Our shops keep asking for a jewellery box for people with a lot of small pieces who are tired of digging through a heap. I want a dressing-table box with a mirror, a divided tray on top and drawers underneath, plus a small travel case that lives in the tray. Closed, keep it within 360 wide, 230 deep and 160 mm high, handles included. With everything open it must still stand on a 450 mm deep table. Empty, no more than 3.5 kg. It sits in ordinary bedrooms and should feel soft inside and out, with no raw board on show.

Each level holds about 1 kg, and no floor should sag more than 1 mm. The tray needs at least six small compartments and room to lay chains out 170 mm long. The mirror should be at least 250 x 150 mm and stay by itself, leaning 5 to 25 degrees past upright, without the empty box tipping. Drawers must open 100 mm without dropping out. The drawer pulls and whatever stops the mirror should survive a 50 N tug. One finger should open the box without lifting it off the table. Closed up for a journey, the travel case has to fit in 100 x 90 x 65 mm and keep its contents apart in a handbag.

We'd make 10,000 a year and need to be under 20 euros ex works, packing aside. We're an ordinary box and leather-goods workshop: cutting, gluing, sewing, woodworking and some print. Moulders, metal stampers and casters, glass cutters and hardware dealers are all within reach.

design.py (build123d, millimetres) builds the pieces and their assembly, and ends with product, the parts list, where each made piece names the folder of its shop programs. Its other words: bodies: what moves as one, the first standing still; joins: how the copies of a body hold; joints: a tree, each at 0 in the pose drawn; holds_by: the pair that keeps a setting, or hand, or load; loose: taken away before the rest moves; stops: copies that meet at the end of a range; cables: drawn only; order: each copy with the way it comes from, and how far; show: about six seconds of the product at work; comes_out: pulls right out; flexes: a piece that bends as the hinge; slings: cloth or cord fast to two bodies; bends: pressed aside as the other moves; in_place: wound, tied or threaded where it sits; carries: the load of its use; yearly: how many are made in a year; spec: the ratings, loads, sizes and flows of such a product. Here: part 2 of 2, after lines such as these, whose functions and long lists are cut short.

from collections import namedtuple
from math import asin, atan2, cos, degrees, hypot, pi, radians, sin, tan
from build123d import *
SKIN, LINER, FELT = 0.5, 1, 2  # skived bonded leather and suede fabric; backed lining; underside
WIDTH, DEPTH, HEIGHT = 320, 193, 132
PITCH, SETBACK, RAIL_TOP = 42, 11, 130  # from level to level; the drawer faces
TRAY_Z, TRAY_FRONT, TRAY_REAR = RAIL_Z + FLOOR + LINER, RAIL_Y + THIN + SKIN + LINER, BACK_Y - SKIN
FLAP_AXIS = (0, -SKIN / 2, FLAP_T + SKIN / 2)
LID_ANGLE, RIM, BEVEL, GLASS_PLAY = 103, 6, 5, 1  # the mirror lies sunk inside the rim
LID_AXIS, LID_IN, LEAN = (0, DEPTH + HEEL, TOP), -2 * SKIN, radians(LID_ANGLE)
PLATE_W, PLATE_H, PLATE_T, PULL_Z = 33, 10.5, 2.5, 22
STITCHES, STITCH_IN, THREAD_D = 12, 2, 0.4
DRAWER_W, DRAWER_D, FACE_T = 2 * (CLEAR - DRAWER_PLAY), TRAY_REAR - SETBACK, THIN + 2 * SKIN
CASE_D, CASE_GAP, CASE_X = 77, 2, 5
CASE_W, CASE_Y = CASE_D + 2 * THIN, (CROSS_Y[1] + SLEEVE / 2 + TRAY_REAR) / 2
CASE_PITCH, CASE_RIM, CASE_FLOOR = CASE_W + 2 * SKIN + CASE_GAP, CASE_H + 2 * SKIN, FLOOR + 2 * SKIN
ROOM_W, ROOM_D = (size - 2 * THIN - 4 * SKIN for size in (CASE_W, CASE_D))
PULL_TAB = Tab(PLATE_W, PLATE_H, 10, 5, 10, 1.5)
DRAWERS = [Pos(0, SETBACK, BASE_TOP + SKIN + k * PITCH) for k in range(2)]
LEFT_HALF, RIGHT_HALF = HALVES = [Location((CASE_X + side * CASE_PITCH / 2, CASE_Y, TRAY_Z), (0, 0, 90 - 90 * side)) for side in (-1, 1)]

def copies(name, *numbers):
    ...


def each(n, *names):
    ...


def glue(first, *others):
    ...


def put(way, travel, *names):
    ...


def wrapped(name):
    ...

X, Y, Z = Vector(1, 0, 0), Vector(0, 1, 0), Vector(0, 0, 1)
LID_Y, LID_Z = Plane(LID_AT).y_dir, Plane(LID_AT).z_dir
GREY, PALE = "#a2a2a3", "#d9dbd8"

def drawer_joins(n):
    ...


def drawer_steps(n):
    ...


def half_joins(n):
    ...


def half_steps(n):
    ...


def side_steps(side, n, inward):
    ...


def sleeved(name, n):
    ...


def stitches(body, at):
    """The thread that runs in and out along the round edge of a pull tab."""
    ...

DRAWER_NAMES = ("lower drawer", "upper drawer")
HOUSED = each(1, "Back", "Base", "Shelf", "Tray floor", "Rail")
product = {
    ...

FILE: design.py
    "joins": [
        *glue("Left side-1", *HOUSED, "Magnet-5", "Side lining-1", "Stay ribbon-1"), *glue("Right side-1", *HOUSED, "Magnet-6", "Side lining-2"),
        *glue("Back-1", *each(1, "Base", "Shelf", "Tray floor", "Back lining", "Upper back lining")),
        *glue("Roof lining-1", "Tray floor-1", *copies("Kicker", 1, 2)), *[[f"Kicker cover-{n}", f"Kicker-{n}", "glue"] for n in (1, 2)],
        *glue("Rail-1", "Tray floor-1", "Rail cover-1"), *glue("Base-1", "Nose cover-1", "Flap liner-1"), *glue("Shelf-1", "Shelf lining-1"),
        *glue("Left cover-1", *each(1, "Left side", "Underside", "Tray lining", "Stay ribbon")),
        *glue("Right cover-1", *each(1, "Right side", "Underside", "Tray lining")),
        *glue("Back cover-1", *each(1, "Back", "Underside", "Lid hinge", "Outer hinge")),
        *glue("Nose cover-1", "Underside-1", "Flap board-1"),
        *glue("Tray lining-1", "Tray floor-1", "Rail cover-1", *copies("Main sleeve", 1, 2), *copies("Cross sleeve", 1, 2)),
        *[[f"{name} sleeve-{n}", f"{name} divider-{n}", "glue"] for name in ("Main", "Cross") for n in (1, 2)],
        *glue("Flap board-1", "Flap cover-1", "Flap card-1", *copies("Magnet", 1, 2, 3, 4)), *glue("Flap liner-1", "Flap cover-1", "Flap card-1"),
        *glue("Lid board-1", *each(1, "Lid pad", "Lid cover", "Mirror tape", "Stay ribbon"), *copies("Magnet", 7, 8)), *glue("Mirror tape-1", "Mirror-1"),
        *glue("Lid cover-1", "Lid pad-1", "Outer hinge-1"), *glue("Lid hinge-1", "Back-1", "Lid cover-1", "Lid board-1"),
        *drawer_joins(1), *drawer_joins(2), *half_joins(1), *half_joins(2),
        *glue("Case spine-1", *copies("Case cover", 1, 2)), *glue("Case tab-1", "Case cover-1"),
        *glue("Case main sleeve-1", "Case main divider-1", "Case lining-1"), *glue("Case cross sleeve-1", "Case cross divider-1", "Case lining-1"),
        *glue("Leaf rest-1", "Case lining-2", "Case cover-2", "Case spine-1", *copies("Leaf magnet", 1, 2)),
        *glue("Leaf cover-1", *each(1, "Leaf card", "Leaf tab", "Leaf hinge"), *copies("Leaf magnet", 3, 4)), *glue("Leaf hinge-1", "Case cover-2"),
    ],

    "joints": [  # hands swing the hinges; once shut, magnets hold lid, flap, case and leaf, and the clasp's bar locks the flap
        {"name": "lid", "type": "hinge", "on": "carcass", "moves": "lid", "at": LID_AXIS, "axis": X, "range": [0, LID_ANGLE],
         "flexes": "Lid hinge-1", "holds_by": "hand"},
        {"name": "flap", "type": "hinge", "on": "carcass", "moves": "flap", "at": FLAP_AXIS, "axis": -X, "range": [0, 90],
         "flexes": "Flap liner-1", "holds_by": "hand"},
        *[{"name": name, "type": "slide", "on": "carcass", "moves": name, "at": at.position, "axis": -Y, "range": [0, DRAWER_D + SETBACK], "comes_out": True}
          for name, at in zip(DRAWER_NAMES, DRAWERS)],
        {"name": "case", "type": "slide", "on": "carcass", "moves": "case", "at": RIGHT_HALF.position, "axis": Z, "range": [0, 260], "loose": True},
        {"name": "fold", "type": "hinge", "on": "case", "moves": "case top", "at": (CASE_X, CASE_Y, TRAY_Z + CASE_RIM + LINER / 2),
         "axis": Y, "range": [0, 180], "flexes": "Case spine-1", "holds_by": "hand"},
        {"name": "leaf", "type": "hinge", "on": "case", "moves": "leaf", "at": (RIGHT_HALF * Pos(ROOM_W / 2, 0, CASE_RIM + LINER / 2)).position,
         "axis": Y, "range": [0, 160], "flexes": "Leaf hinge-1", "holds_by": "hand"},
    ],
    "stops": [
        {"joint": "lid", "at": LID_ANGLE, "between": ["Lid cover-1", "Left cover-1"]},  # shut; open, the ribbon stops it
        {"joint": "flap", "at": 90, "between": ["Flap cover-1", "Left cover-1"]},  # the liner's edge lies between
        {"joint": "lower drawer", "at": 0, "between": ["Drawer cover-1", "Back lining-1"]},
        {"joint": "upper drawer", "at": 0, "between": ["Drawer cover-2", "Upper back lining-1"]},
        {"joint": "case", "at": 0, "between": ["Case cover-2", "Tray lining-1"]},
        {"joint": "fold", "at": 180, "between": ["Case cover-1", "Leaf hinge-1"]},
        {"joint": "leaf", "at": 0, "between": ["Leaf cover-1", "Case spine-1"]},
        {"joint": "leaf", "at": 160, "between": ["Leaf hinge-1", "Main sleeve-2"]},
    ],

    "cables": [{"d": THREAD_D, "finish": f"{PALE} fabric", "through": stitches(name, at)} for name, at in zip(DRAWER_NAMES, DRAWERS)],  # stitching
    "slings": [["Stay ribbon-1", "carcass", "lid"], ["Outer hinge-1", "carcass", "lid"], ["Nose cover-1", "carcass", "flap"]],
    "bends": [["Leaf tab-1", name] for name in each(1, "Case cover", "Case cross sleeve", "Case cross divider")],
    "order": [  # each board is covered and lined flat, before the carcass is glued up
        side_steps("Left", 1, X), side_steps("Right", 2, -X),
        {"group": "back", "steps": [{"put": ["Back-1"]}, *put(Y, 20, "Back cover-1"), *put(-Y, 10, "Back lining-1", "Upper back lining-1")]},
        {"group": "shelf", "steps": [{"put": ["Shelf-1"]}, wrapped("Shelf lining-1")]},
        *[{"group": f"kicker {n}", "steps": [{"put": [f"Kicker-{n}"]}, wrapped(f"Kicker cover-{n}")]} for n in (1, 2)],
        {"group": "tray floor", "steps": [{"put": ["Tray floor-1"]}, *put(-Z, 10, "Roof lining-1", "@kicker 1", "@kicker 2")]},
        {"group": "rail", "steps": [{"put": ["Rail-1"]}, wrapped("Rail cover-1")]},
        {"group": "flap", "steps": [{"put": ["Flap board-1"]}, *put(Z, 10, *copies("Magnet", 1, 2, 3, 4)), wrapped("Flap cover-1"), *put(Z, 10, "Flap card-1")]},
        {"put": ["Base-1"]}, *put(-Y - Z, 20, "Nose cover-1"), *put(-Z, 20, "@flap"), *put(Z, 20, "Flap liner-1"),
        *put(Y, 20, "@back"), *put(-Y, 20, "@shelf", "@tray floor", "@rail"), *put(-X, 20, "@Left side"), *put(X, 20, "@Right side"),
        *put(-Z, 10, "Underside-1"),
        {"group": "lid", "steps": [
            {"put": ["Lid board-1"]}, *put(LID_Z, 10, "Magnet-7", "Magnet-8"), {"put": ["Stay ribbon-1"], "in_place": "threaded"},
            *put(-LID_Z, 10, "Lid pad-1"), wrapped("Lid cover-1"), *put(LID_Y, 30, "Clasp-1"), *put(LID_Z, 10, "Clasp screw-1", "Clasp screw-2")]},
        *put(Y, 20, "Outer hinge-1"), *put(Y, 30, "@lid"), *put(LID_Z, 30, "Lid hinge-1"), *put(X, 20, "Staple-1"), *put(Z, 40, "Tray lining-1"),
        *[sleeved(name, n) for name in ("Cross", "Main") for n in (1, 2)], *put(Z, 40, "@Cross 1", "@Cross 2", "@Main 1", "@Main 2"),
        *put(LID_Z, 10, "Mirror tape-1", "Mirror-1"),
        *drawer_steps(1), *drawer_steps(2), *put(-Y, 200, "@drawer 1", "@drawer 2"),
        sleeved("Case cross", 1), sleeved("Case main", 1),
        {"group": "case top", "steps": [*half_steps(1), *put(-X, 10, "Case tab-1")]},
        {"group": "rest", "steps": [{"put": ["Leaf rest-1"]}, *put(Z, 10, "Leaf magnet-1", "Leaf magnet-2")]},
        {"group": "leaf", "steps": [{"put": ["Leaf card-1"]}, *put(Z, 10, "Leaf magnet-3", "Leaf magnet-4"), wrapped("Leaf cover-1"),
                                    *put(Z, 10, "Leaf tab-1", "Leaf hinge-1")]},
        {"group": "case", "steps": [*half_steps(2), *put(Z, 30, "@rest", "@case top", "Case spine-1", "@Case cross 1", "@Case main 1", "@leaf")]},
        *put(Z, 50, "@case"),
    ],
    "show": [
        {"move": {"lower drawer": 115, "upper drawer": 65, "leaf": 85}, "seconds": 1.1},
        {"move": {"lower drawer": 0, "upper drawer": 0, "leaf": 0, "case": 60}, "seconds": 1},
        {"move": {"fold": 180}, "seconds": 0.7},
        {"move": {"fold": 0}, "seconds": 0.5},
        {"move": {"case": 0, "flap": 90}, "seconds": 0.8},
        {"move": {"lid": LID_ANGLE}, "seconds": 1},
        {"move": {"lid": 0}, "seconds": 0.8},
        {"move": {"flap": 0}, "seconds": 0.6},
    ],
    "carries": [{"on": ["Tray floor-1", "Drawer floor-1", "Drawer floor-2"], "newtons": 30}],
    "spec": {"size": [WIDTH, None, None], "grams": 2500,
             "loads": [{"on": "Pull plate-1", "newtons": 50, "way": -Y, "at": (DRAWERS[0] * Pos(0, -PULL_TAB.thick, PULL_Z)).position}]},
}
